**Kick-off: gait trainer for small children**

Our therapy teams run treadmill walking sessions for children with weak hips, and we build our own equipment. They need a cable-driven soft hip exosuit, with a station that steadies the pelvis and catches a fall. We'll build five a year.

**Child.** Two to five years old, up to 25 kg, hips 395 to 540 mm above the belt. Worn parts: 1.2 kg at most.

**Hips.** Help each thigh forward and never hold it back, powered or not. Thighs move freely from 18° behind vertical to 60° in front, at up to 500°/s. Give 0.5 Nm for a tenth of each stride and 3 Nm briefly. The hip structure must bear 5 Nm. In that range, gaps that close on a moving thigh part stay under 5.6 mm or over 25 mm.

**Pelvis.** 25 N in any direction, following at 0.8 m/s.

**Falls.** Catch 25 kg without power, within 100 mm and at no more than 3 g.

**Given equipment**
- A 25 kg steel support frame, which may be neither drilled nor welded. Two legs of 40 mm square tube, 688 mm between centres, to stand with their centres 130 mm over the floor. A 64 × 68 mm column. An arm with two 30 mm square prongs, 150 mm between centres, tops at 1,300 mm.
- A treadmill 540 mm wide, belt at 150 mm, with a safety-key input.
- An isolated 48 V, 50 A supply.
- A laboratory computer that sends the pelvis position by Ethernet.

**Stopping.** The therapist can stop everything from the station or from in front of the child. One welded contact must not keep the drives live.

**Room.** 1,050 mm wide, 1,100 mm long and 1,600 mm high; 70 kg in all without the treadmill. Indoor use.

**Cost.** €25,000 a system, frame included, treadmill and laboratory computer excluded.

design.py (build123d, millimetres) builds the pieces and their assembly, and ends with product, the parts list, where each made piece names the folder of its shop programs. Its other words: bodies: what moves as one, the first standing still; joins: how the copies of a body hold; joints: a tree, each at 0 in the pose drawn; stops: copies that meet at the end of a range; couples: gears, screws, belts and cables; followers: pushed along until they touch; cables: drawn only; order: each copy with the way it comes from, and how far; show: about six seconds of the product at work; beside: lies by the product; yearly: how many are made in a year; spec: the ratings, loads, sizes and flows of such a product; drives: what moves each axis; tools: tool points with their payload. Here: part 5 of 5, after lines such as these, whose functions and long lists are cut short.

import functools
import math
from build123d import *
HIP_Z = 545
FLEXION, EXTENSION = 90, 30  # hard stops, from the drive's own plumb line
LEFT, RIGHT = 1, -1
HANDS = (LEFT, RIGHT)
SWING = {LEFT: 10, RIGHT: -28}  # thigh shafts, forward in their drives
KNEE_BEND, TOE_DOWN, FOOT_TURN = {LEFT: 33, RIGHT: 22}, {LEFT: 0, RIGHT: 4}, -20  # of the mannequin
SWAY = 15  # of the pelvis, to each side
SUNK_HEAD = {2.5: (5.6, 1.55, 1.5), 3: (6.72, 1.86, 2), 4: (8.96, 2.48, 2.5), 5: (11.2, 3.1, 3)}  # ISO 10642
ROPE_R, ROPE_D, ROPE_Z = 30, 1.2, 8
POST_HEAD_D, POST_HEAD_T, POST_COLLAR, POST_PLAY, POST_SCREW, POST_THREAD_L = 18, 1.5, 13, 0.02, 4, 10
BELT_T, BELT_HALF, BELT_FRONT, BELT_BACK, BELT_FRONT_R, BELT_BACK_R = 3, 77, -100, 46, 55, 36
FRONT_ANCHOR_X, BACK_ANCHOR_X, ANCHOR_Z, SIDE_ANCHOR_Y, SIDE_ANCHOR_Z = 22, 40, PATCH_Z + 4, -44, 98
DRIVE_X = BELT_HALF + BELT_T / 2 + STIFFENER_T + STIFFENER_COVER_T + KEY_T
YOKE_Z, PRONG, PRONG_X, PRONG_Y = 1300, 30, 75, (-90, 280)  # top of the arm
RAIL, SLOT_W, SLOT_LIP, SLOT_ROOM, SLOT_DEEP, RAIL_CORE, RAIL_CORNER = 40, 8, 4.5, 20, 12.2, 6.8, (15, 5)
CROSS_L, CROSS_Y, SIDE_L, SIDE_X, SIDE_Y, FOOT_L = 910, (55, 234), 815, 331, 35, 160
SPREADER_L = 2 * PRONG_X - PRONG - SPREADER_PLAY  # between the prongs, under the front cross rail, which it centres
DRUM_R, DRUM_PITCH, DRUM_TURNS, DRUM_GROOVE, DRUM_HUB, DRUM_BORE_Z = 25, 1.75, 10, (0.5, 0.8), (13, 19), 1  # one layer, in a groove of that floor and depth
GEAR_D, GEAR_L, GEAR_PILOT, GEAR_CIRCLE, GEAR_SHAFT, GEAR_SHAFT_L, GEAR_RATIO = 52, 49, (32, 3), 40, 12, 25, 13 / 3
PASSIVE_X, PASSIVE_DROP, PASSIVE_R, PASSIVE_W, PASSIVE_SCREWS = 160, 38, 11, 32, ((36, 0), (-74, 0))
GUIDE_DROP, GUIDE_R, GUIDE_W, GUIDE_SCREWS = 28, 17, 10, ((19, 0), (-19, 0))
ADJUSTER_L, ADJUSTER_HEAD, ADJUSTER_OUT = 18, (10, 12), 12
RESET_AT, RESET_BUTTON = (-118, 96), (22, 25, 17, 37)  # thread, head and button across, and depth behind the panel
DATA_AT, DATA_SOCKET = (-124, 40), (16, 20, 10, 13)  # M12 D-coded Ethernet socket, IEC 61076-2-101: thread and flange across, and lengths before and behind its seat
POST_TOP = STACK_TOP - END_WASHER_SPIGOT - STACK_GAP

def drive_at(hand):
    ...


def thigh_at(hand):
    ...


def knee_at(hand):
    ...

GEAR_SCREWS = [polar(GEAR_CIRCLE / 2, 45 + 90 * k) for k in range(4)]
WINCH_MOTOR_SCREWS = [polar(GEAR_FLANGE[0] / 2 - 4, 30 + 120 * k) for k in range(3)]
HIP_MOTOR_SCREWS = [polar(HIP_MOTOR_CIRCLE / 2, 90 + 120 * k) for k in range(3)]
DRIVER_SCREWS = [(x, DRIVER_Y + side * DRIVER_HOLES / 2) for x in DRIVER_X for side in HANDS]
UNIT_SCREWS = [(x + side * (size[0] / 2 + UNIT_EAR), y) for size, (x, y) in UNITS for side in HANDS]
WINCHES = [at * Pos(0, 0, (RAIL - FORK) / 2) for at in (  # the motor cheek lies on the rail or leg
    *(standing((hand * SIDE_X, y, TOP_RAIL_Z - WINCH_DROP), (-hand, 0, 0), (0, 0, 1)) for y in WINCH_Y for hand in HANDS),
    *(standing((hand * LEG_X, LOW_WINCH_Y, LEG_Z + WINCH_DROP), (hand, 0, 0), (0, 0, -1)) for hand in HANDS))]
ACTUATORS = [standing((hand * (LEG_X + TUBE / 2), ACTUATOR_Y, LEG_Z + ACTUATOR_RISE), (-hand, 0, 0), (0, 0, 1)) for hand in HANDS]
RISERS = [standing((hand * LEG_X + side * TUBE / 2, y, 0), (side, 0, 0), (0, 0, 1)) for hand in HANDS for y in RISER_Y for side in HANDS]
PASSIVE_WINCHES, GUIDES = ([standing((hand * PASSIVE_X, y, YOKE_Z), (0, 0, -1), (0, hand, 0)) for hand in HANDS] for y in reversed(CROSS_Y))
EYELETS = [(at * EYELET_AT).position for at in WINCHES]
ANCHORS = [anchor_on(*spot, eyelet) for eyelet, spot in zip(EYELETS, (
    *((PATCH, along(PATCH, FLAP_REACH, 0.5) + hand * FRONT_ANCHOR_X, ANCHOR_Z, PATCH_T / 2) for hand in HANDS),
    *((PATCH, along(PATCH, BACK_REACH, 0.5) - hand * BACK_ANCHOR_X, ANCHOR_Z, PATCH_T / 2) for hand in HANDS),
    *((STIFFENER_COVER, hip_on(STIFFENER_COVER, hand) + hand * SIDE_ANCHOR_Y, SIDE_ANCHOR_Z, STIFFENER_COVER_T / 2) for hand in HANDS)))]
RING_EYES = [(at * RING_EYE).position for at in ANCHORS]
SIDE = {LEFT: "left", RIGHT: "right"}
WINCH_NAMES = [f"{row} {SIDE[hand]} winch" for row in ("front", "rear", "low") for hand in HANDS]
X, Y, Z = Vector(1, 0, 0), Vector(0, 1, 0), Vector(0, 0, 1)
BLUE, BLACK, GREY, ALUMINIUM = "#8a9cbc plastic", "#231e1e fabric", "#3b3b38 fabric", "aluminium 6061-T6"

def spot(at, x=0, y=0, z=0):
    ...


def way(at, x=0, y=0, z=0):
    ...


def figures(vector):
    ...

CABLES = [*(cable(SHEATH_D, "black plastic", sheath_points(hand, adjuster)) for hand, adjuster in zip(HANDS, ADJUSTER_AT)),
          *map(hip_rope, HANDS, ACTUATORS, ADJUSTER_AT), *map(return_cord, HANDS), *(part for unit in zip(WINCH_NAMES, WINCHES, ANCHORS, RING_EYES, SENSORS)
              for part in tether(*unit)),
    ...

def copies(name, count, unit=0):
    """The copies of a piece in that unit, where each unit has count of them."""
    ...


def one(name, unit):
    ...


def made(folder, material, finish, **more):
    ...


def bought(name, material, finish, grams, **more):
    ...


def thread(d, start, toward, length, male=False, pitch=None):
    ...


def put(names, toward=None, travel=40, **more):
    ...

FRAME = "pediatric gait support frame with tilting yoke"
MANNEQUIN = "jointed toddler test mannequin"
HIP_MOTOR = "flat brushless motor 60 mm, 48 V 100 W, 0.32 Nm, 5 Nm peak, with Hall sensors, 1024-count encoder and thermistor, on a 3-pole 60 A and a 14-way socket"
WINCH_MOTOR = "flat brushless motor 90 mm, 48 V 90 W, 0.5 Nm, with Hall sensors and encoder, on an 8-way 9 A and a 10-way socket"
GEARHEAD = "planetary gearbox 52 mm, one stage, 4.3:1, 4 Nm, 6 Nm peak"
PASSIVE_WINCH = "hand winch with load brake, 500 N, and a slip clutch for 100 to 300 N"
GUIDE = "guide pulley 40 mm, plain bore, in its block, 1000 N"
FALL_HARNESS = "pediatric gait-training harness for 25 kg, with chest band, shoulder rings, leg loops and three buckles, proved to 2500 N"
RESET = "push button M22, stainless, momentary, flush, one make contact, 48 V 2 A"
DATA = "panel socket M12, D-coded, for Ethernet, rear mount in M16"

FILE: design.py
BUCKLE = "quick-release buckle for 15 mm webbing, 400 N"
STOP = "latching stop button M22 with red mushroom head, two break contacts, 48 V 2 A"
PENDANT_STOP = "emergency stop station 68 x 68, 40 mm head, 2 NC, with cable gland"
SHAFT_BEARING = "double-row angular contact ball bearing 3800, 10 x 19 x 7"
INLET = "round power socket M28, two poles, 48 V 50 A"
HOOK_TAPE = "hook-and-loop tape, sew-on, mated pair"
SLOT_NUT = bought("T-slot nut for profile, slot 8, M6, steel", "steel", "zinc steel", 12, threads=[thread(6, (0, 0, 1.2 - SLOT_LIP), -Z, 7.6)])
CORD_PIN = bought("spring anchor screw M4 with cross hole and socket head, stainless", "stainless steel", "stainless steel", 3,
        threads=[thread(4, (0, 0, 0), -Z, 6, True)])
KNOT = bought("stopper knot of the 3 mm elastic cord", "rubber", "black fabric", 0.2)  # a knot is part of its cord
STRAP = "hook-and-loop cable strap, 10 wide"
# Set screws, post screws, cord screws and the screws of thigh shaft and key go in with medium threadlocker
STANDARD = {
    "ISO7380 M6x16": ("Foot screw", "Riser screw", "Bracket back screw", "Hanger screw", "Joining screw", "Cross rail screw", "Side rail screw"),
    "ISO4762 M6x55": ("Actuator screw",), "ISO4762 M6x65": ("Prong clamp screw",), "ISO4762 M6x75": ("Yoke clamp screw",), "ISO4762 M6x80": ("Box screw",),
    "ISO7380 M6x20": ("Winch screw",), "ISO7380 M5x16": ("Gearhead screw", "Winch clamp screw"), "ISO10642 M5x16": ("Pillar screw",),
    "ISO10642 M4x12": ("Post screw",), "ISO7380 M4x10": ("Hip motor screw",), "ISO7380 M3x18": ("Strip screw",), "ISO2338 2x8": ("Cover dowel",),
    "ISO7380 M3x16": ("Entry screw",),
    "ISO7380 M3x14": ("Tab screw",), "ISO7380 M3x10": ("Clamp screw", "Step screw"), "ISO7380 M3x8": ("Guard screw", "Pulley guard screw", "Winch motor screw"),
    "ISO7380 M3x6": ("Bridge board screw",), "ISO7380 M3x5": ("Unit screw", "Lid screw"), "STANDOFF M3x10": ("Standoff",), "ISO7045 M2x5": ("Board screw",),
    "ISO4762 M3x10": ("Lock screw", "Cover screw"), "ISO4762 M2.5x12": ("Block screw",), "ISO10642 M3x8": ("Key screw",),
    "ISO4026 M5x8": ("Drum screw",), "ISO4026 M5x6": ("Motor pulley screw",), "ISO4035 M6": ("Adjuster nut",), "MAGNET 8x3": ("Magnet",),
    "INSERT M2x3": ("Board insert",), "INSERT M2.5x4": ("Block insert",), "INSERT M3x4": ("Key insert", "Lock insert", "Tab insert", "Cover insert"),
    "INSERT M4x6": ("Frame cord insert", "Pulley cord insert"),
    "BEARING 6804": ("Pulley bearing inner", "Pulley bearing outer"),
    "BEARING 6901": ("Drum bearing inner", "Drum bearing outer")}

PIECES = {
    "Waist belt": made("waist_belt", "fabric", BLACK),
    **{f"Stiffener {side}": made(f"stiffener_{side}", "ABS", "black plastic") for side in SIDE.values()},  # ABS stands for splinting thermoplastic
    **{f"Stiffener cover {side}": made(f"stiffener_cover_{side}", "fabric", GREY) for side in SIDE.values()},
    "Front patch": made("front_patch", "fabric", GREY),
    "Back patch": made("back_patch", "fabric", GREY),
    "Belt tape": bought(f"{HOOK_TAPE}, for the belt", "fabric", BLACK, 6),
    "Cuff tape": bought(f"{HOOK_TAPE}, for a cuff", "fabric", BLACK, 3),
    "Anchor tab": made("anchor_tab", "fabric", BLACK),
    "Ring loop": made("ring_loop", "fabric", BLACK),
    "Buckle socket": bought(BUCKLE, "pom", "black plastic", 1.5),
    "Buckle plug": bought(BUCKLE, "pom", "black plastic", 1.5),
    "Tether ring": bought("welded D-ring for 15 mm webbing, 26 across, 3 mm wire", "stainless steel", "stainless steel", 4),
    "Fall harness": bought(FALL_HARNESS, "fabric", GREY, 130),
    "Harness buckle": bought(FALL_HARNESS, "aluminium", "black plastic", 22),
    "Fall ring": bought(FALL_HARNESS, "stainless steel", "stainless steel", 10),
    **{f"Mounting key {side}": made(f"key_{side}", "PA12", "black plastic") for side in SIDE.values()},
    **{f"{name} {side}": made(f"{name.lower().replace(' ', '_')}_{side}", "PA12", BLUE) for name in ("Drive frame", "Hip pulley", "Block cap", "Cover")
        for side in SIDE.values()},
    "Post": made("post", "stainless steel 303", "stainless steel", threads=[thread(POST_SCREW, (0, 0, POST_TOP), -Z, POST_THREAD_L)]),
    "Post sleeve": made("post_sleeve", "stainless steel 303", "stainless steel"),
    "End washer": made("end_washer", "stainless steel 303", "stainless steel"),
    "Pulley spacer": made("pulley_spacer", "stainless steel 303", "stainless steel"),
    "Shaft bearing inner": bought(SHAFT_BEARING, "steel", "steel", 2.5), "Shaft bearing outer": bought(SHAFT_BEARING, "steel", "steel", 5),
    "Spacer": made("spacer", "stainless steel 303", "stainless steel"),
    "Ferrule": made("ferrule", "stainless steel 303", "stainless steel"),
    "Tab": made("tab", ALUMINIUM, "aluminium"),
    "Cord clamp": made("cord_clamp", "PA12", BLUE),
    "Shaft plate": made("shaft_plate", ALUMINIUM, "aluminium"),
    "Hub cap": made("hub_cap", "PA12", BLUE),
    "Hub screw": bought("countersunk screw M2.5 x 10 with cross recess, stainless", "stainless steel", "stainless steel", 0.4,
            threads=[thread(2.5, (0, 0, -SUNK_HEAD[2.5][1]), -Z, 10 - SUNK_HEAD[2.5][1], True)]),
    "Step block": made("step_block", "PA12", "white plastic"),
    "Thigh strip": made("strip", "acetal (POM)", "white plastic"),
    "Angle board": made("angle_board", "FR4", "green"),
    "Rope stop": bought("barrel nipple 5 x 5, swaged on the rope", "brass", "brass", 0.8),
    "Frame cord screw": CORD_PIN, "Pulley cord screw": CORD_PIN, "Frame cord knot": {**KNOT, "bought": "flat stopper knot of the 3 mm elastic cord"},
    "Pulley cord knot": KNOT,
    "Load cell": bought("through-hole compression load cell 25 x 7, 222 N, 2 mV/V", "stainless steel", "stainless steel", 22),
    **{f"Cuff {side}": made(f"cuff_{side}", "fabric", BLACK) for side in SIDE.values()},
    "Neoprene panel": made("neoprene_panel", "rubber CR", "black rubber"),
    "Cuff flap": made("cuff_flap", "fabric", BLACK),
    "Shaft pocket": made("shaft_pocket", "fabric", BLACK),
    "Sensor pocket": made("sensor_pocket", "fabric", BLACK),
    "Inertial unit": bought("cased inertial measurement unit, 5 V 0.2 W, serial", "aluminium", "white plastic", 15),
    "Frame base": bought(FRAME, "steel", "#b80c0c paint", 9500),
    "Frame plug": bought(FRAME, "plastic", "black plastic", 8),
    "Frame column": bought(FRAME, "steel", "#b4b018 paint", 7000),
    "Frame carriage": bought(FRAME, "steel", "#b80c0c paint", 6000),
    "Frame actuator": bought(FRAME, "aluminium", "light grey paint", 1500),
    "Frame control": bought(FRAME, "plastic", "dark grey plastic", 500),
    "Frame handle": bought(FRAME, "steel", "dark grey paint", 400),
    "Frame knob": bought(FRAME, "plastic", "dark grey plastic", 25),
    "Riser plate": made("riser_plate", ALUMINIUM, "#77787c anodised aluminium"),
    **{name: made(name.lower().replace(" ", "_"), ALUMINIUM, "aluminium") for name in ("Riser saddle", "Yoke clamp", "Actuator clamp", "Box clamp", "Winch clamp", "Pillar")},
    "Foot rail": made("foot_rail", "aluminium 6063-T6", "aluminium"),
    "Cross rail": made("cross_rail", "aluminium 6063-T6", "aluminium"),
    "Side rail": made("side_rail", "aluminium 6063-T6", "aluminium"),
    "Spreader rail": made("spreader_rail", "aluminium 6063-T6", "aluminium"),
    "Joining plate": made("joining_plate", ALUMINIUM, "#77787c anodised aluminium"),
    "Cross plate": made("cross_plate", ALUMINIUM, "#77787c anodised aluminium"),
    "Cable strap": bought(f"{STRAP}, 200 long", "fabric", BLACK, 1), "Arch strap": bought(f"{STRAP}, 180 long", "fabric", BLACK, 1),
    "Corner bracket": made("corner_bracket", ALUMINIUM, "#77787c anodised aluminium"),
    **{f"{name} nut": SLOT_NUT for name in ("Foot", "Cross rail", "Side rail", "Joining", "Bracket", "Yoke", "Winch", "Hanger")},
    "Motor cheek": made("motor_cheek", ALUMINIUM, "aluminium"),
    "Bearing cheek": made("bearing_cheek", ALUMINIUM, "aluminium"),
    "Drum": made("drum", ALUMINIUM, "aluminium"),
    "Line keeper": made("line_keeper", "PA12", "black plastic"),
    "Winch guard": made("winch_guard", "aluminium 5052-H32", "#a9c4a0 paint"),
    "Tether knot": bought("stopper knot of the 1.2 mm braided line", "fabric", "#2a2f9a fabric", 0.05),  # part of its line
    "Eyelet": bought("ceramic rope eyelet, bore 5, body 10", "ceramic", "white", 1),
    "Gearhead": bought(GEARHEAD, "steel", "steel", 330, threads=[thread(5, (*at, 0), Z, 10) for at in GEAR_SCREWS]),
    "Gearhead shaft": bought(GEARHEAD, "steel", "steel", 125),
    "Gearhead sun": bought(GEARHEAD, "steel", "steel", 5),
    "Winch stator": bought(WINCH_MOTOR, "aluminium", "aluminium", 370, threads=[thread(3, (*at, 0), Z, 6) for at in WINCH_MOTOR_SCREWS]),
    "Winch rotor": bought(WINCH_MOTOR, "steel", "steel", 230),
    "Tension sensor": bought("in-line tension load cell, 222 N, 2 mV/V, with two rope ends", "aluminium", "aluminium", 9),
    "Passive winch": bought(PASSIVE_WINCH, "steel", "zinc steel", 360),
    "Passive shaft": bought(PASSIVE_WINCH, "steel", "black plastic", 110),
    "Passive drum": bought(PASSIVE_WINCH, "steel", "zinc steel", 80),
    "Friction disc": bought(PASSIVE_WINCH, "phenolic laminate", "dark grey plastic", 2),
    "Clutch plate": bought(PASSIVE_WINCH, "steel", "zinc steel", 15),
    "Clutch springs": bought(PASSIVE_WINCH, "spring steel", "blackened steel", 6),
    "Clutch nut": bought(PASSIVE_WINCH, "steel", "zinc steel", 7),
    "Guide block": bought(GUIDE, "steel", "zinc steel", 75),
    "Guide sheave": bought(GUIDE, "pom", "black plastic", 18),
    "Snap hook": bought("snap hook 50 x 5, 1000 N, swaged on the rope", "stainless steel", "stainless steel", 18),
    "Motor bracket": made("motor_bracket", "aluminium 5052-H32", "aluminium"),
    "Motor pulley": made("motor_pulley", ALUMINIUM, "aluminium"),
    "Screw nipple": bought("solderless barrel nipple 8 x 9, screwed on the rope", "brass", "nickel", 3.5),
    "Pulley guard": made("pulley_guard", "PA12", "black plastic"),
    "Hip stator": bought(HIP_MOTOR, "aluminium", "aluminium", 290, threads=[thread(4, (*at, 0), Z, 8) for at in HIP_MOTOR_SCREWS]),
    "Hip rotor": bought(HIP_MOTOR, "steel", "steel", 180),
    "Adjuster": bought("Bowden adjusting screw M6 for 5 mm sheath", "brass", "nickel", 8, threads=[thread(6, (0, 0, 0), -Z, ADJUSTER_L, True)]),
    "Box tray": made("box_tray", "aluminium 5052-H32", "aluminium"),
    "Box lid": made("box_lid", "aluminium 5052-H32", "dark grey paint"),
    "Winch driver": bought("servo driver for brushless motors, 48 V 3 A, 5.3 A peak fixed in hardware, CAN, with logic supply", "aluminium", "#30343a paint", 200),
    "Hip driver": bought("servo driver for brushless motors, 48 V 25 A, 50 A peak, CAN, with screw terminals for 6 mm2, feedback socket, logic supply, I2t limit, thermistor input and braking shunt", "aluminium", "#30343a paint", 240),
    "Computer": bought("real-time controller module, 48 V 8 W, with 5 V and 3.3 V outputs, Ethernet, CAN, SPI, serial ports, two watchdog contacts and an output contact for 60 V 1 A", "aluminium", "aluminium", 180),
    "Contactor": bought("DC contactor 48 V 50 A, coil 48 V 2 W with suppressor, one mirror break contact", "plastic", "black plastic", 160),
    "Safety relay": bought("two-channel safety relay, 48 V 3 W, with monitored reset, feedback loop and four guided make contacts for 2 A", "plastic", "yellow plastic", 190),
    "Precharge resistor": bought("wirewound resistor in aluminium case, 100 ohms 25 W", "aluminium", "gold", 14),
    "Fuse block": bought("ten-way fuse block with cover, 58 V, with one 50 A, two 15 A, six 4 A and one 2 A fuse", "plastic", "black plastic", 110),
    "Bridge board": made("bridge_board", "FR4", "green"),
    **{f"{wall} cable entry": bought(f"split cable entry plate with ten strain-relief grommets, {sizes} mm", "rubber", "black rubber", 50) for wall,
        sizes in (("Upper", "7 and 2.2"), ("Lower", "10, 7, 4 and 2.2"))},
    "Stop button": bought(STOP, "pa6", "red plastic", 56, threads=[thread(22, (0, 0, 0), -Z, 13, True, 1.5)]),
    "Stop button nut": bought(STOP, "pa6", "grey plastic", 4, threads=[thread(22, (0, 0, 0), -Z, 6, False, 1.5)]),
    "Reset button": bought(RESET, "stainless steel", "stainless steel", 34, threads=[thread(RESET_BUTTON[0], (0, 0, 0), -Z, 16, True, 1)]),
    "Reset button nut": bought(RESET, "brass", "nickel", 5, threads=[thread(RESET_BUTTON[0], (0, 0, 0), Z, 3, False, 1)]),
    "Data socket": bought(DATA, "brass", "nickel", 20, threads=[thread(DATA_SOCKET[0], (0, 0, 0), Z, DATA_SOCKET[2], True, 1.5)]),
    "Data socket nut": bought(DATA, "brass", "nickel", 3, threads=[thread(DATA_SOCKET[0], (0, 0, 0), Z, 3, False, 1.5)]),
    "Stop pendant": bought(PENDANT_STOP, "pc", "yellow plastic", 130), "Pendant button": bought(PENDANT_STOP, "pa6", "red plastic", 40),
    "Supply socket": bought(INLET, "zinc alloy", "nickel", 40, threads=[thread(28, (0, 0, 0), -Z, 12, True, 1)]),
    "Supply socket nut": bought(INLET, "brass", "nickel", 3, threads=[thread(28, (0, 0, 0), Z, 3, False, 1)]),
    "Treadmill": bought("small treadmill with safety-key input", "steel", "#2a2422 rubber", 14000, prop=True),
    "Mannequin torso": bought(MANNEQUIN, "foam", "#e6d8a8 plastic", 2500, prop=True),
    "Mannequin thigh": bought(MANNEQUIN, "silicone", "#d8c898 plastic", 450, prop=True),
    "Mannequin shank": bought(MANNEQUIN, "silicone", "#d8c898 plastic", 300, prop=True),
    "Mannequin foot": bought(MANNEQUIN, "plastic", BLUE, 80, prop=True),
    "Mannequin sandal": bought(MANNEQUIN, "rubber", "black rubber", 25, prop=True),
    **{name: {"bought": size, **({"finish": "stainless steel"} if size.startswith("ISO") and "M6x" not in size else {})} for size,
        names in STANDARD.items() for name in names}}

HARNESS_PARTS = ["Fall harness-1", *copies("Harness buckle", 3), *copies("Fall ring", 2)]
BODIES, JOINS, JOINTS, COUPLES, FOLLOWERS, STOPS, DRIVES = {"frame": []}, [], [], [], [], [], []
BODIES["pelvis"] = ["Waist belt-1", "Mannequin torso-1", "Belt tape-1", "Front patch-1", "Back patch-1",
                    *(c for name in ("Anchor tab", "Buckle socket", "Buckle plug", "Ring loop", "Tether ring", "Tension sensor") for c in copies(name, 6))]
# Six tethers set the force on the pelvis, 25 N and more in any direction, but not its moment as well: a full pull backward leaves 4.8 Nm of pitch, or 1.4 with the low winches slid back to y = 0
JOINTS.append({"name": "sway", "type": "slide", "on": "frame", "moves": "pelvis", "at": [0, 0, HIP_Z + ANCHOR_Z], "axis": [1, 0, 0], "range": [-SWAY, SWAY],
        "holds_by": "load"})
# The hoisted harness swings on its two ropes, about the line where they leave the guide pulleys
BODIES["harness"] = [*HARNESS_PARTS, *copies("Snap hook", 2)]
JOINTS.append({"name": "harness swing", "type": "hinge", "on": "frame", "moves": "harness", "at": [0, CROSS_Y[0] - GUIDE_R, YOKE_Z - GUIDE_DROP], "axis": [1, 0, 0], "slack": True})
# Each half of a hook-and-loop tape is sewn to its own end of the belt or cuff, and the halves peel apart
JOINS += [[name, "Waist belt-1", "sew"] for name in ("Belt tape-1", "Front patch-1", "Back patch-1")]
BENCH, BELT_STEPS, DRESSING = [], [put("Belt tape-1"), put("Waist belt-1", in_place="wound"), put("Front patch-1", Vector(-0.4, -1, 0), 90),
        put("Back patch-1", Y, 60)], []

# The hip drive is direct, so that the child can back-drive it. It gives a short push at the start of each swing, and doesn't carry the leg: within the motor's rating,
# 0.55 Nm at the hip for a tenth of each stride, which is 0.30 Nm rms at the motor. The sheath's bends take a quarter of the motor's torque, and the cord 0.1 Nm.
# Past 60 degrees of flexion, where the shaft comes within a finger's gap of the slot's front end, the driver only keeps the rope taut
HIP_MOTOR_NM, SHEATH_YIELD, CORD_NM = (0.32, 5), 0.75, 0.1
HIP_RATED, HIP_PEAK = (round(torque * SHEATH_YIELD - CORD_NM, 2) for torque in HIP_MOTOR_NM)

for k, hand in enumerate(HANDS):
    side, at, pivot = SIDE[hand], drive_at(hand), [hand * (DRIVE_X + ROPE_Z), 0, HIP_Z]
    out, up = way(at, z=1), way(at, y=1)
    frame, pulley, cap, cover, stiffener, facing, key, cuff = (f"{name} {side}-1" for name in ("Drive frame", "Hip pulley", "Block cap", "Cover", "Stiffener",
                                                                                              "Stiffener cover", "Mounting key", "Cuff"))
    c, n = lambda name: one(name, k), lambda name, count: copies(name, count, k)
    BODIES["pelvis"] += [frame, cap, cover, stiffener, facing, key,
                         *map(c, ("Lock insert", "Lock screw", "Post", "Post sleeve", "Pulley spacer", "Spacer", "End washer", "Pulley bearing inner", "Shaft bearing inner", "Tab",
                             "Cord clamp", "Clamp screw", "Tab screw", "Tab insert",
                                  "Frame cord insert", "Frame cord screw", "Frame cord knot", "Load cell", "Ferrule", "Post screw", "Angle board")),
                         *(copy for name in ("Cover dowel", "Block insert", "Block screw", "Cover insert", "Cover screw") for copy in n(name, 2)),
                         *(copy for name in ("Key insert", "Key screw", "Board insert", "Board screw") for copy in n(name, 4))]
    BODIES[f"{side} pulley"] = [pulley, *map(c, ("Rope stop", "Pulley bearing outer", "Pulley cord insert", "Pulley cord screw", "Pulley cord knot"))]
    BODIES[f"{side} thigh"] = [*map(c, ("Shaft plate", "Shaft bearing outer", "Hub cap", "Magnet", "Step block", "Thigh strip", "Neoprene panel",
            "Cuff flap", "Cuff tape", "Shaft pocket",
                                        "Sensor pocket", "Inertial unit", "Mannequin thigh")), cuff, *n("Hub screw", 2), *n("Strip screw", 3), *n("Step screw", 2)]
    BODIES[f"{side} shank"] = [*map(c, ("Mannequin shank", "Mannequin foot", "Mannequin sandal"))]
    BODIES[f"{side} motor"] = [*map(c, ("Hip rotor", "Motor pulley", "Screw nipple")), *n("Motor pulley screw", 2)]
    BODIES[f"{side} passive shaft"] = [*map(c, ("Passive shaft", "Clutch plate", "Clutch springs", "Clutch nut")), *n("Friction disc", 2)]
    BODIES[f"{side} passive drum"], BODIES[f"{side} sheave"] = [c("Passive drum")], [c("Guide sheave")]
    # The knurled inserts are melted in. The cuff is strapped round the thigh, and the pocket grips the inertial unit
    JOINS += [*([insert, host, "press"] for host, inserts in ((frame, [c("Tab insert"), c("Frame cord insert"), *n("Block insert", 2), *n("Cover dowel", 2)]),
            (cover, n("Cover insert", 2) + n("Board insert", 4)),
                                                              (pulley, [c("Pulley cord insert")]), (c("Shaft plate"), [c("Shaft bearing outer")]),
                                                              (key, [c("Lock insert"), *n("Key insert", 4)])) for insert in inserts),
              [c("Pulley bearing outer"), pulley, "glue"], [c("Magnet"), c("Hub cap"), "glue"], [cuff, c("Mannequin thigh"), "rests"],
              [c("Inertial unit"), c("Sensor pocket"), "rests"], [c("Snap hook"), c("Fall ring"), "linked"],
              *([a, b, "sew"] for a, b in ((stiffener, "Waist belt-1"), (facing, stiffener), (c("Neoprene panel"), cuff), (c("Cuff flap"), c("Neoprene panel")),
                                           (c("Cuff tape"), cuff), (c("Cuff tape"), c("Cuff flap")), (c("Shaft pocket"), cuff),
                                           (c("Sensor pocket"), c("Cuff flap"))))]
    reach = [-EXTENSION - SWING[hand], FLEXION - SWING[hand]]
    JOINTS += [{"name": f"{side} hip", "type": "hinge", "on": "pelvis", "moves": f"{side} pulley", "at": pivot, "axis": [-1, 0, 0], "range": reach},
               {"name": f"{side} thigh shaft", "type": "hinge", "on": "pelvis", "moves": f"{side} thigh", "at": pivot, "axis": [-1, 0, 0], "range": reach},
               {"name": f"{side} motor", "type": "hinge", "on": "frame", "moves": f"{side} motor", "at": figures(ACTUATORS[k].position), "axis": [-1, 0, 0]},
               {"name": f"{side} mannequin knee", "type": "hinge", "on": f"{side} thigh", "moves": f"{side} shank", "at": figures(knee_at(hand).position),
                   "axis": [1, 0, 0], "range": [-KNEE_BEND[hand], 75 - KNEE_BEND[hand]],
                "after": {f"{side} hip": 45 - SWING[hand]}, "holds_by": [c("Mannequin shank"), c("Mannequin thigh")]},
               {"name": f"{side} passive winch", "type": "hinge", "on": "frame", "moves": f"{side} passive shaft",
                   "at": figures(spot(PASSIVE_WINCHES[k], z=PASSIVE_DROP)), "axis": [1, 0, 0],
                "holds_by": [c("Passive shaft"), c("Passive winch")]},
               {"name": f"{side} slip clutch", "type": "hinge", "on": f"{side} passive shaft", "moves": f"{side} passive drum",
                   "at": figures(spot(PASSIVE_WINCHES[k], z=PASSIVE_DROP)), "axis": [1, 0, 0], "holds_by": [c("Passive drum"), n("Friction disc", 2)[1]]},
               {"name": f"{side} guide pulley", "type": "hinge", "on": "frame", "moves": f"{side} sheave", "at": figures(spot(GUIDES[k], z=GUIDE_DROP)),
                   "axis": [1, 0, 0]}]
    COUPLES.append({"follows": f"{side} motor", "drive": f"{side} hip", "ratio": 1, "cable": True})
    FOLLOWERS.append({"joint": f"{side} thigh shaft", "between": [c("Shaft plate"), pulley], "toward": -1})
    STOPS += [*({"joint": f"{side} thigh shaft", "at": end, "between": [c("Shaft plate"), frame]} for end in reach),
              {"joint": f"{side} hip", "at": reach[0], "between": [pulley, frame]}]
    DRIVES.append({"joint": f"{side} hip", "by": [c("Hip stator"), c("Hip rotor")], "rated": HIP_RATED, "peak": HIP_PEAK, "speed": 600, "brake": False})
    BENCH += [
        {"group": f"{side} key", "steps": [put(key), put(n("Key insert", 4), -out), put(c("Lock insert"), up)]},
        {"group": f"{side} stiffener", "steps": [put(stiffener), put(facing, out), put(f"@{side} key", out), put(n("Key screw", 4), -out)]},
        {"group": f"{side} pulley", "steps": [put(pulley), put(c("Pulley cord insert"), out), put(c("Rope stop"), -out),
            put([c("Pulley bearing inner"), c("Pulley bearing outer")], -out)]},
        {"group": f"{side} shaft", "steps": [put(c("Shaft plate")), put([c("Shaft bearing inner"), c("Shaft bearing outer")], out), put(c("Step block"), -out),
            put(n("Step screw", 2), -out), put(c("Thigh strip"), -out), put(n("Strip screw", 3), -out)]},
        {"group": f"{side} cover", "steps": [put(cover), put(n("Cover insert", 2) + n("Board insert", 4), -out, 50), put(c("Angle board"), -out, 50),
            put(n("Board screw", 4), -out, 50)]},
        {"group": f"{side} drive", "steps": [
            put(frame), put([c("Tab insert"), c("Frame cord insert"), *n("Cover dowel", 2)], out), put(n("Block insert", 2), up), put(c("Post"), -out), put(c("Post sleeve"), out),
            put(f"@{side} pulley", out), put(c("Pulley spacer"), out), put(c("Tab"), out),
            put(c("Spacer"), out), put(c("Load cell"), up), put(c("Ferrule"), up), put(cap, up), put(n("Block screw", 2), up),
            put([c("Frame cord screw"), c("Pulley cord screw")], out),
            put([c("Frame cord knot"), c("Pulley cord knot")], in_place="tied"), put(c("Cord clamp"), out), put([c("Clamp screw"), c("Tab screw")], out),
            put(f"@{side} shaft", out), put(c("End washer"), out), put(c("Post screw"), out),
            put(c("Hub cap"), out), put(n("Hub screw", 2), out), put(c("Magnet"), out), put(f"@{side} cover", out, 60), put(n("Cover screw", 2), -out)]},
        {"group": f"{side} cuff", "steps": [put(cuff), put(c("Shaft pocket"), out), put(c("Neoprene panel"), -out, 60),
            *(put(c(name), way(thigh_at(hand), y=-1), 70) for name in ("Cuff tape", "Cuff flap", "Sensor pocket"))]},
        {"group": f"{side} actuator", "steps": [put(c("Motor bracket")), put([c("Hip stator"), c("Hip rotor")], out), put(n("Hip motor screw", 3), -out),
            put(c("Motor pulley"), -out), put(n("Motor pulley screw", 2)[0], Z, 50),
                                                put(n("Motor pulley screw", 2)[1], way(ACTUATORS[k], x=1), 50), put(c("Screw nipple"), -out),
                                                put(c("Pulley guard"), -out), put(n("Pulley guard screw", 2), -out),
                                                put(c("Adjuster nut"), -Y), put(c("Adjuster"), -Y)]}]
    BELT_STEPS.append(put(f"@{side} stiffener", out, 60))
    # The cuff's pocket goes up over the strip before the cuff is wrapped
    DRESSING += [put(f"@{side} drive", path=[figures(up * 52), figures(out * 90)]), put(c("Lock screw"), up, 160), put(f"@{side} cuff", in_place="wound"),
            put(c("Inertial unit"), way(thigh_at(hand), z=1), 50)]

for k, (name, winch, anchor) in enumerate(zip(WINCH_NAMES, WINCHES, ANCHORS)):
    c, axis = lambda piece: one(piece, k), way(winch, z=1)
    BODIES[name] = [*map(c, ("Drum", "Drum screw", "Tether knot", "Gearhead shaft", "Drum bearing inner"))]
    BODIES[f"{name} rotor"] = [c("Winch rotor"), c("Gearhead sun")]
    JOINTS += [{"name": body, "type": "hinge", "on": "frame", "moves": body, "at": figures(winch.position), "axis": figures(axis)} for body in (name, f"{name} rotor")]
    COUPLES.append({"follows": f"{name} rotor", "drive": name, "ratio": GEAR_RATIO, "between": [c("Gearhead sun"), c("Gearhead shaft")], "unit": True})
    # It is the winches that drive the pelvis, at a ratio that changes a little along the sway
    COUPLES.append({"follows": name, "drive": "sway", "ratio": round(math.degrees((EYELETS[k] - RING_EYES[k]).normalized().X / DRUM_R), 3), "cable": True})
    DRIVES.append({"joint": name, "by": [c("Winch stator"), c("Winch rotor")], "rated": 1.95, "peak": 4.5, "speed": 2300, "brake": False})  # 78 N at the drum, 68 N past the eyelet, 1 m/s
    patch = ("Front patch-1", "Front patch-1", "Back patch-1", "Back patch-1", "Stiffener cover left-1", "Stiffener cover right-1")[k]
    # The webbing is sewn to itself round the bars of the buckle, which unclips
    JOINS += [[c("Gearhead sun"), c("Winch rotor"), "press"],
            [c("Drum bearing inner"), c("Drum"), "press"], [c("Drum bearing outer"), c("Bearing cheek"), "glue"],
              [c("Eyelet"), c("Winch guard"), "glue"], [c("Anchor tab"), patch, "sew"],
            [c("Anchor tab"), c("Buckle socket"), "sew"],
              [c("Ring loop"), c("Buckle plug"), "sew"]]
    BENCH += [
        {"group": f"anchor {k + 1}", "steps": [put([c("Buckle socket"), c("Buckle plug")]), put(c("Anchor tab"), in_place="threaded"),
            put(c("Ring loop"), in_place="threaded"), put(c("Tether ring"), in_place="threaded")]},
        {"group": f"{name} cheek", "steps": [put(c("Bearing cheek")), put([c("Drum bearing inner"), c("Drum bearing outer")], -axis)]},
        {"group": f"{name} motor", "steps": [put([c("Winch stator"), c("Winch rotor")]), put(c("Gearhead sun"), -axis),
            put([c("Gearhead"), c("Gearhead shaft")], -axis), put(copies("Winch motor screw", 3, k), -axis, 60)]},
        {"group": name, "steps": [put(c("Motor cheek")), put(copies("Pillar", 2, k), -axis), put(copies("Pillar screw", 4, k)[:2], axis),
                                  put(f"@{name} motor", axis), put(copies("Gearhead screw", 4, k), -axis), put(c("Drum"), -axis),
                                  put(c("Drum screw"), way(winch, y=1), 100), put(c("Tether knot"), in_place="tied"), put(c("Line keeper"), -axis, 60),
                                  put(f"@{name} cheek", -axis), put(copies("Pillar screw", 4, k)[2:], -axis),
                                  put(c("Winch guard"), way(winch, y=-1), 100), put(c("Eyelet"), way(winch, y=-1)),
                                  put(copies("Guard screw", 4, k)[::2], way(winch, x=-1)), put(copies("Guard screw", 4, k)[1::2], way(winch, x=1))]}]
    BELT_STEPS.append(put(f"@anchor {k + 1}", way(anchor, y=1), 70))

ERECTION = [put(["Frame base-1", *copies("Frame plug", 4), *(f"Frame {part}-1" for part in ("column", "carriage", "actuator", "control", "handle", "knob"))])]
for k, riser in enumerate(RISERS):
    out = way(riser, z=1)
    BENCH.append({"group": f"riser {k + 1}", "steps": [put(one("Foot rail", k)), put(copies("Foot nut", 2, k), Y, FOOT_L), put(one("Riser plate", k), -out),
            put(copies("Foot screw", 2, k), -out)]})
    ERECTION += [*([] if k % 2 else [put(one("Riser saddle", k // 2), -Z)]), put(f"@riser {k + 1}", out), put(copies("Riser screw", 2, k), out)]
for k, front_nuts in enumerate((copies("Joining nut", 4), copies("Bracket nut", 2))):
    nuts = [*front_nuts, *copies("Yoke nut", 2, k), *copies("Cross rail nut", 2, k), *copies("Cross rail nut", 2, k + 2), *copies("Hanger nut", 4, k)]
    BENCH += [{"group": f"cross rail {k + 1}", "steps": [put(one("Cross rail", k)), put(nuts, X, CROSS_L)]},
              {"group": f"side rail {k + 1}", "steps": [put(one("Side rail", k)), put([*copies("Side rail nut", 4, k), *copies("Winch nut", 2, k),
                  *copies("Winch nut", 2, k + 2)], -Y, SIDE_L),
                                                        put(copies("Cross plate", 2, k), Z), put(copies("Side rail screw", 4, k), Z)]}]
BENCH += [{"group": "spreader", "steps": [put("Spreader rail-1"), put(copies("Joining nut", 4, 1), X, 2 * SPREADER_L)]},
        {"group": "tray", "steps": [put("Box tray-1"), put(copies("Standoff", 4), -Y)]}]
JOINS += [*([standoff, "Box tray-1", "press"] for standoff in copies("Standoff", 4)),
          *([strap, member, "tie"] for member, straps in (*((one("Side rail", k), copies("Cable strap", 3, k)) for k in range(2)),
              ("Frame base-1", copies("Cable strap", 10)[6:] + copies("Arch strap", 4))) for strap in straps)]
ERECTION += [put(["@cross rail 1", "@cross rail 2"], Z, 100), put("@spreader", -Z, 60), put(copies("Joining plate", 2), -Y), put(copies("Joining screw", 8), -Y),
             put(copies("Yoke clamp", 2), -Z), put(copies("Prong clamp screw", 2) + copies("Yoke clamp screw", 2), -Z, 90),
             put("Corner bracket-1", Z, 60), put(copies("Bracket back screw", 2), -Y),
             put(["@side rail 1", "@side rail 2"], -Z), put(copies("Cross rail screw", 8), -Z)]
for k, (name, winch) in enumerate(zip(WINCH_NAMES, WINCHES)):
    fixing = [put(copies("Winch screw", 2, k), way(winch, z=1))] if k < 4 else [put(one("Winch clamp", k - 4), -Z), put(copies("Winch clamp screw", 4, k - 4), -Z)]
    ERECTION += [put(f"@{name}", way(winch, y=-1), 80), *fixing]
for k, hand in enumerate(HANDS):
    ERECTION += [put(f"@{SIDE[hand]} actuator", X * hand, 60), put(one("Actuator clamp", k), -X * hand), put(copies("Actuator screw", 4, k), X * hand, 70),
            put([one("Passive winch", k), one("Passive drum", k), *BODIES[f"{SIDE[hand]} passive shaft"]], -Z), put([one("Guide block", k), one("Guide sheave", k)], -Z)]
ERECTION += [put(copies("Hanger screw", 8), -Z, 80), put("@tray", Y), put(copies("Box clamp", 2), -Y), put(copies("Box screw", 4), Y, 210),
             put("Supply socket-1", -Z), put("Supply socket nut-1", path=[[0, 0, 30], [0, 100, 0]]),
             put("Data socket-1", path=[[0, 0, 30], [0, 100, 0]]), put("Data socket nut-1", -Z),
             put("Bridge board-1", Y, 120), put(copies("Bridge board screw", 4), Y, 120),
             put([*copies("Winch driver", 6), *copies("Hip driver", 2), "Computer-1", *copies("Contactor", 2), "Fuse block-1", "Safety relay-1", "Precharge resistor-1"], Y, 120),
             put(copies("Unit screw", len(DRIVER_SCREWS) + len(UNIT_SCREWS)), Y, 120),
             *(step for name in ("Stop", "Reset") for step in (put(f"{name} button-1", Z, 60), put(f"{name} button nut-1", path=[[0, 0, -40], [0, 80, 0]]))),
             put("Upper cable entry-1", Z), put(copies("Entry screw", 2), Z), put("Lower cable entry-1", -Z), put(copies("Entry screw", 2, 1), -Z),
             put("Box lid-1", Y, 140), put(copies("Lid screw", 4), Y), put(["Stop pendant-1", "Pendant button-1"], Z),
             put(copies("Cable strap", 10) + copies("Arch strap", 4), in_place="tied")]
# The belt is opened, wrapped round the waist and closed in front, not drawn down from above. Ropes and cables are laid before covers, guards and lid go on
ORDER = [*BENCH, {"group": "belt", "steps": BELT_STEPS}, *ERECTION, put("Treadmill-1", -Y, 1150),
         put(["Mannequin torso-1", *(copy for part in ("thigh", "shank", "foot", "sandal") for copy in copies(f"Mannequin {part}", 2))], -Y, 700),
         put("@belt", Z, 340), *DRESSING, put(copies("Tension sensor", 6), in_place="tied"),
         put(HARNESS_PARTS, path=[[0, 0, 20], [0, -450, 0]]), put(copies("Snap hook", 2), in_place="opened")]


def pose(sway, left, left_knee, right, right_knee):
    """The joints for a sway, and for the angles of hips and knees."""
    return {"sway": sway, "left hip": left - SWING[LEFT], "right hip": right - SWING[RIGHT], "left mannequin knee": left_knee - KNEE_BEND[LEFT],
            "right mannequin knee": right_knee - KNEE_BEND[RIGHT]}


# One stride: sway, left hip and knee, right hip and knee
STRIDE = [(SWAY, 18, 54, -10, 60), (SWAY, 4, 64, 20, 70), (SWAY / 2, -12, 50, 42, 45), (0, -28, 28, 27, 36),
          (-SWAY, -10, 68, 13, 48), (-SWAY, 20, 70, 0, 39), (-SWAY / 2, 42, 45, -14, 28), (0, SWING[LEFT], KNEE_BEND[LEFT], SWING[RIGHT], KNEE_BEND[RIGHT])]
FALL_LOAD = 400  # in each fall rope: a third over the highest setting of its clutch

product = {
    "name": "Toddler gait trainer with cable-driven hip exosuit",
    "yearly": 5,
    "pieces": PIECES,
    "bodies": BODIES,
    "joins": JOINS,
    "joints": JOINTS,
    "couples": COUPLES,
    "followers": FOLLOWERS,
    "stops": STOPS,
    "drives": DRIVES,
    "cables": CABLES,
    "beside": ["Stop pendant-1", "Pendant button-1"],
    "order": ORDER,
    "tools": [{"on": "Waist belt-1", "at": [0, (BELT_FRONT + BELT_BACK) / 2, HIP_Z + ANCHOR_Z], "payload_kg": 2.5}],  # 25 N on the pelvis, in any direction
    "show": [{"move": pose(*step), "seconds": 0.75} for step in STRIDE],
    "spec": {"grams": 57000, "volts": 48,
             "loads": [*({"joint": f"{side} hip", "newton_metres": 5} for side in SIDE.values()),
                       {"on": "Drum-1", "newtons": 180, "way": [0, 0, -1]},  # the front winch, furthest out on its rail, at its peak
                       # A child of 25 kg is caught: each slip clutch breaks away at up to 300 N, and its rope turns a right angle over the guide pulley
                       *({"on": ring, "newtons": FALL_LOAD, "way": [0, 0, -1]} for ring in copies("Fall ring", 2)),
                       *({"on": drum, "newtons": FALL_LOAD, "way": [0, -1, 0]} for drum in copies("Passive drum", 2)),
                       *({"on": sheave, "newtons": round(FALL_LOAD * math.sqrt(2)), "way": figures((Y - Z).normalized())} for sheave in copies("Guide sheave", 2))]},
}
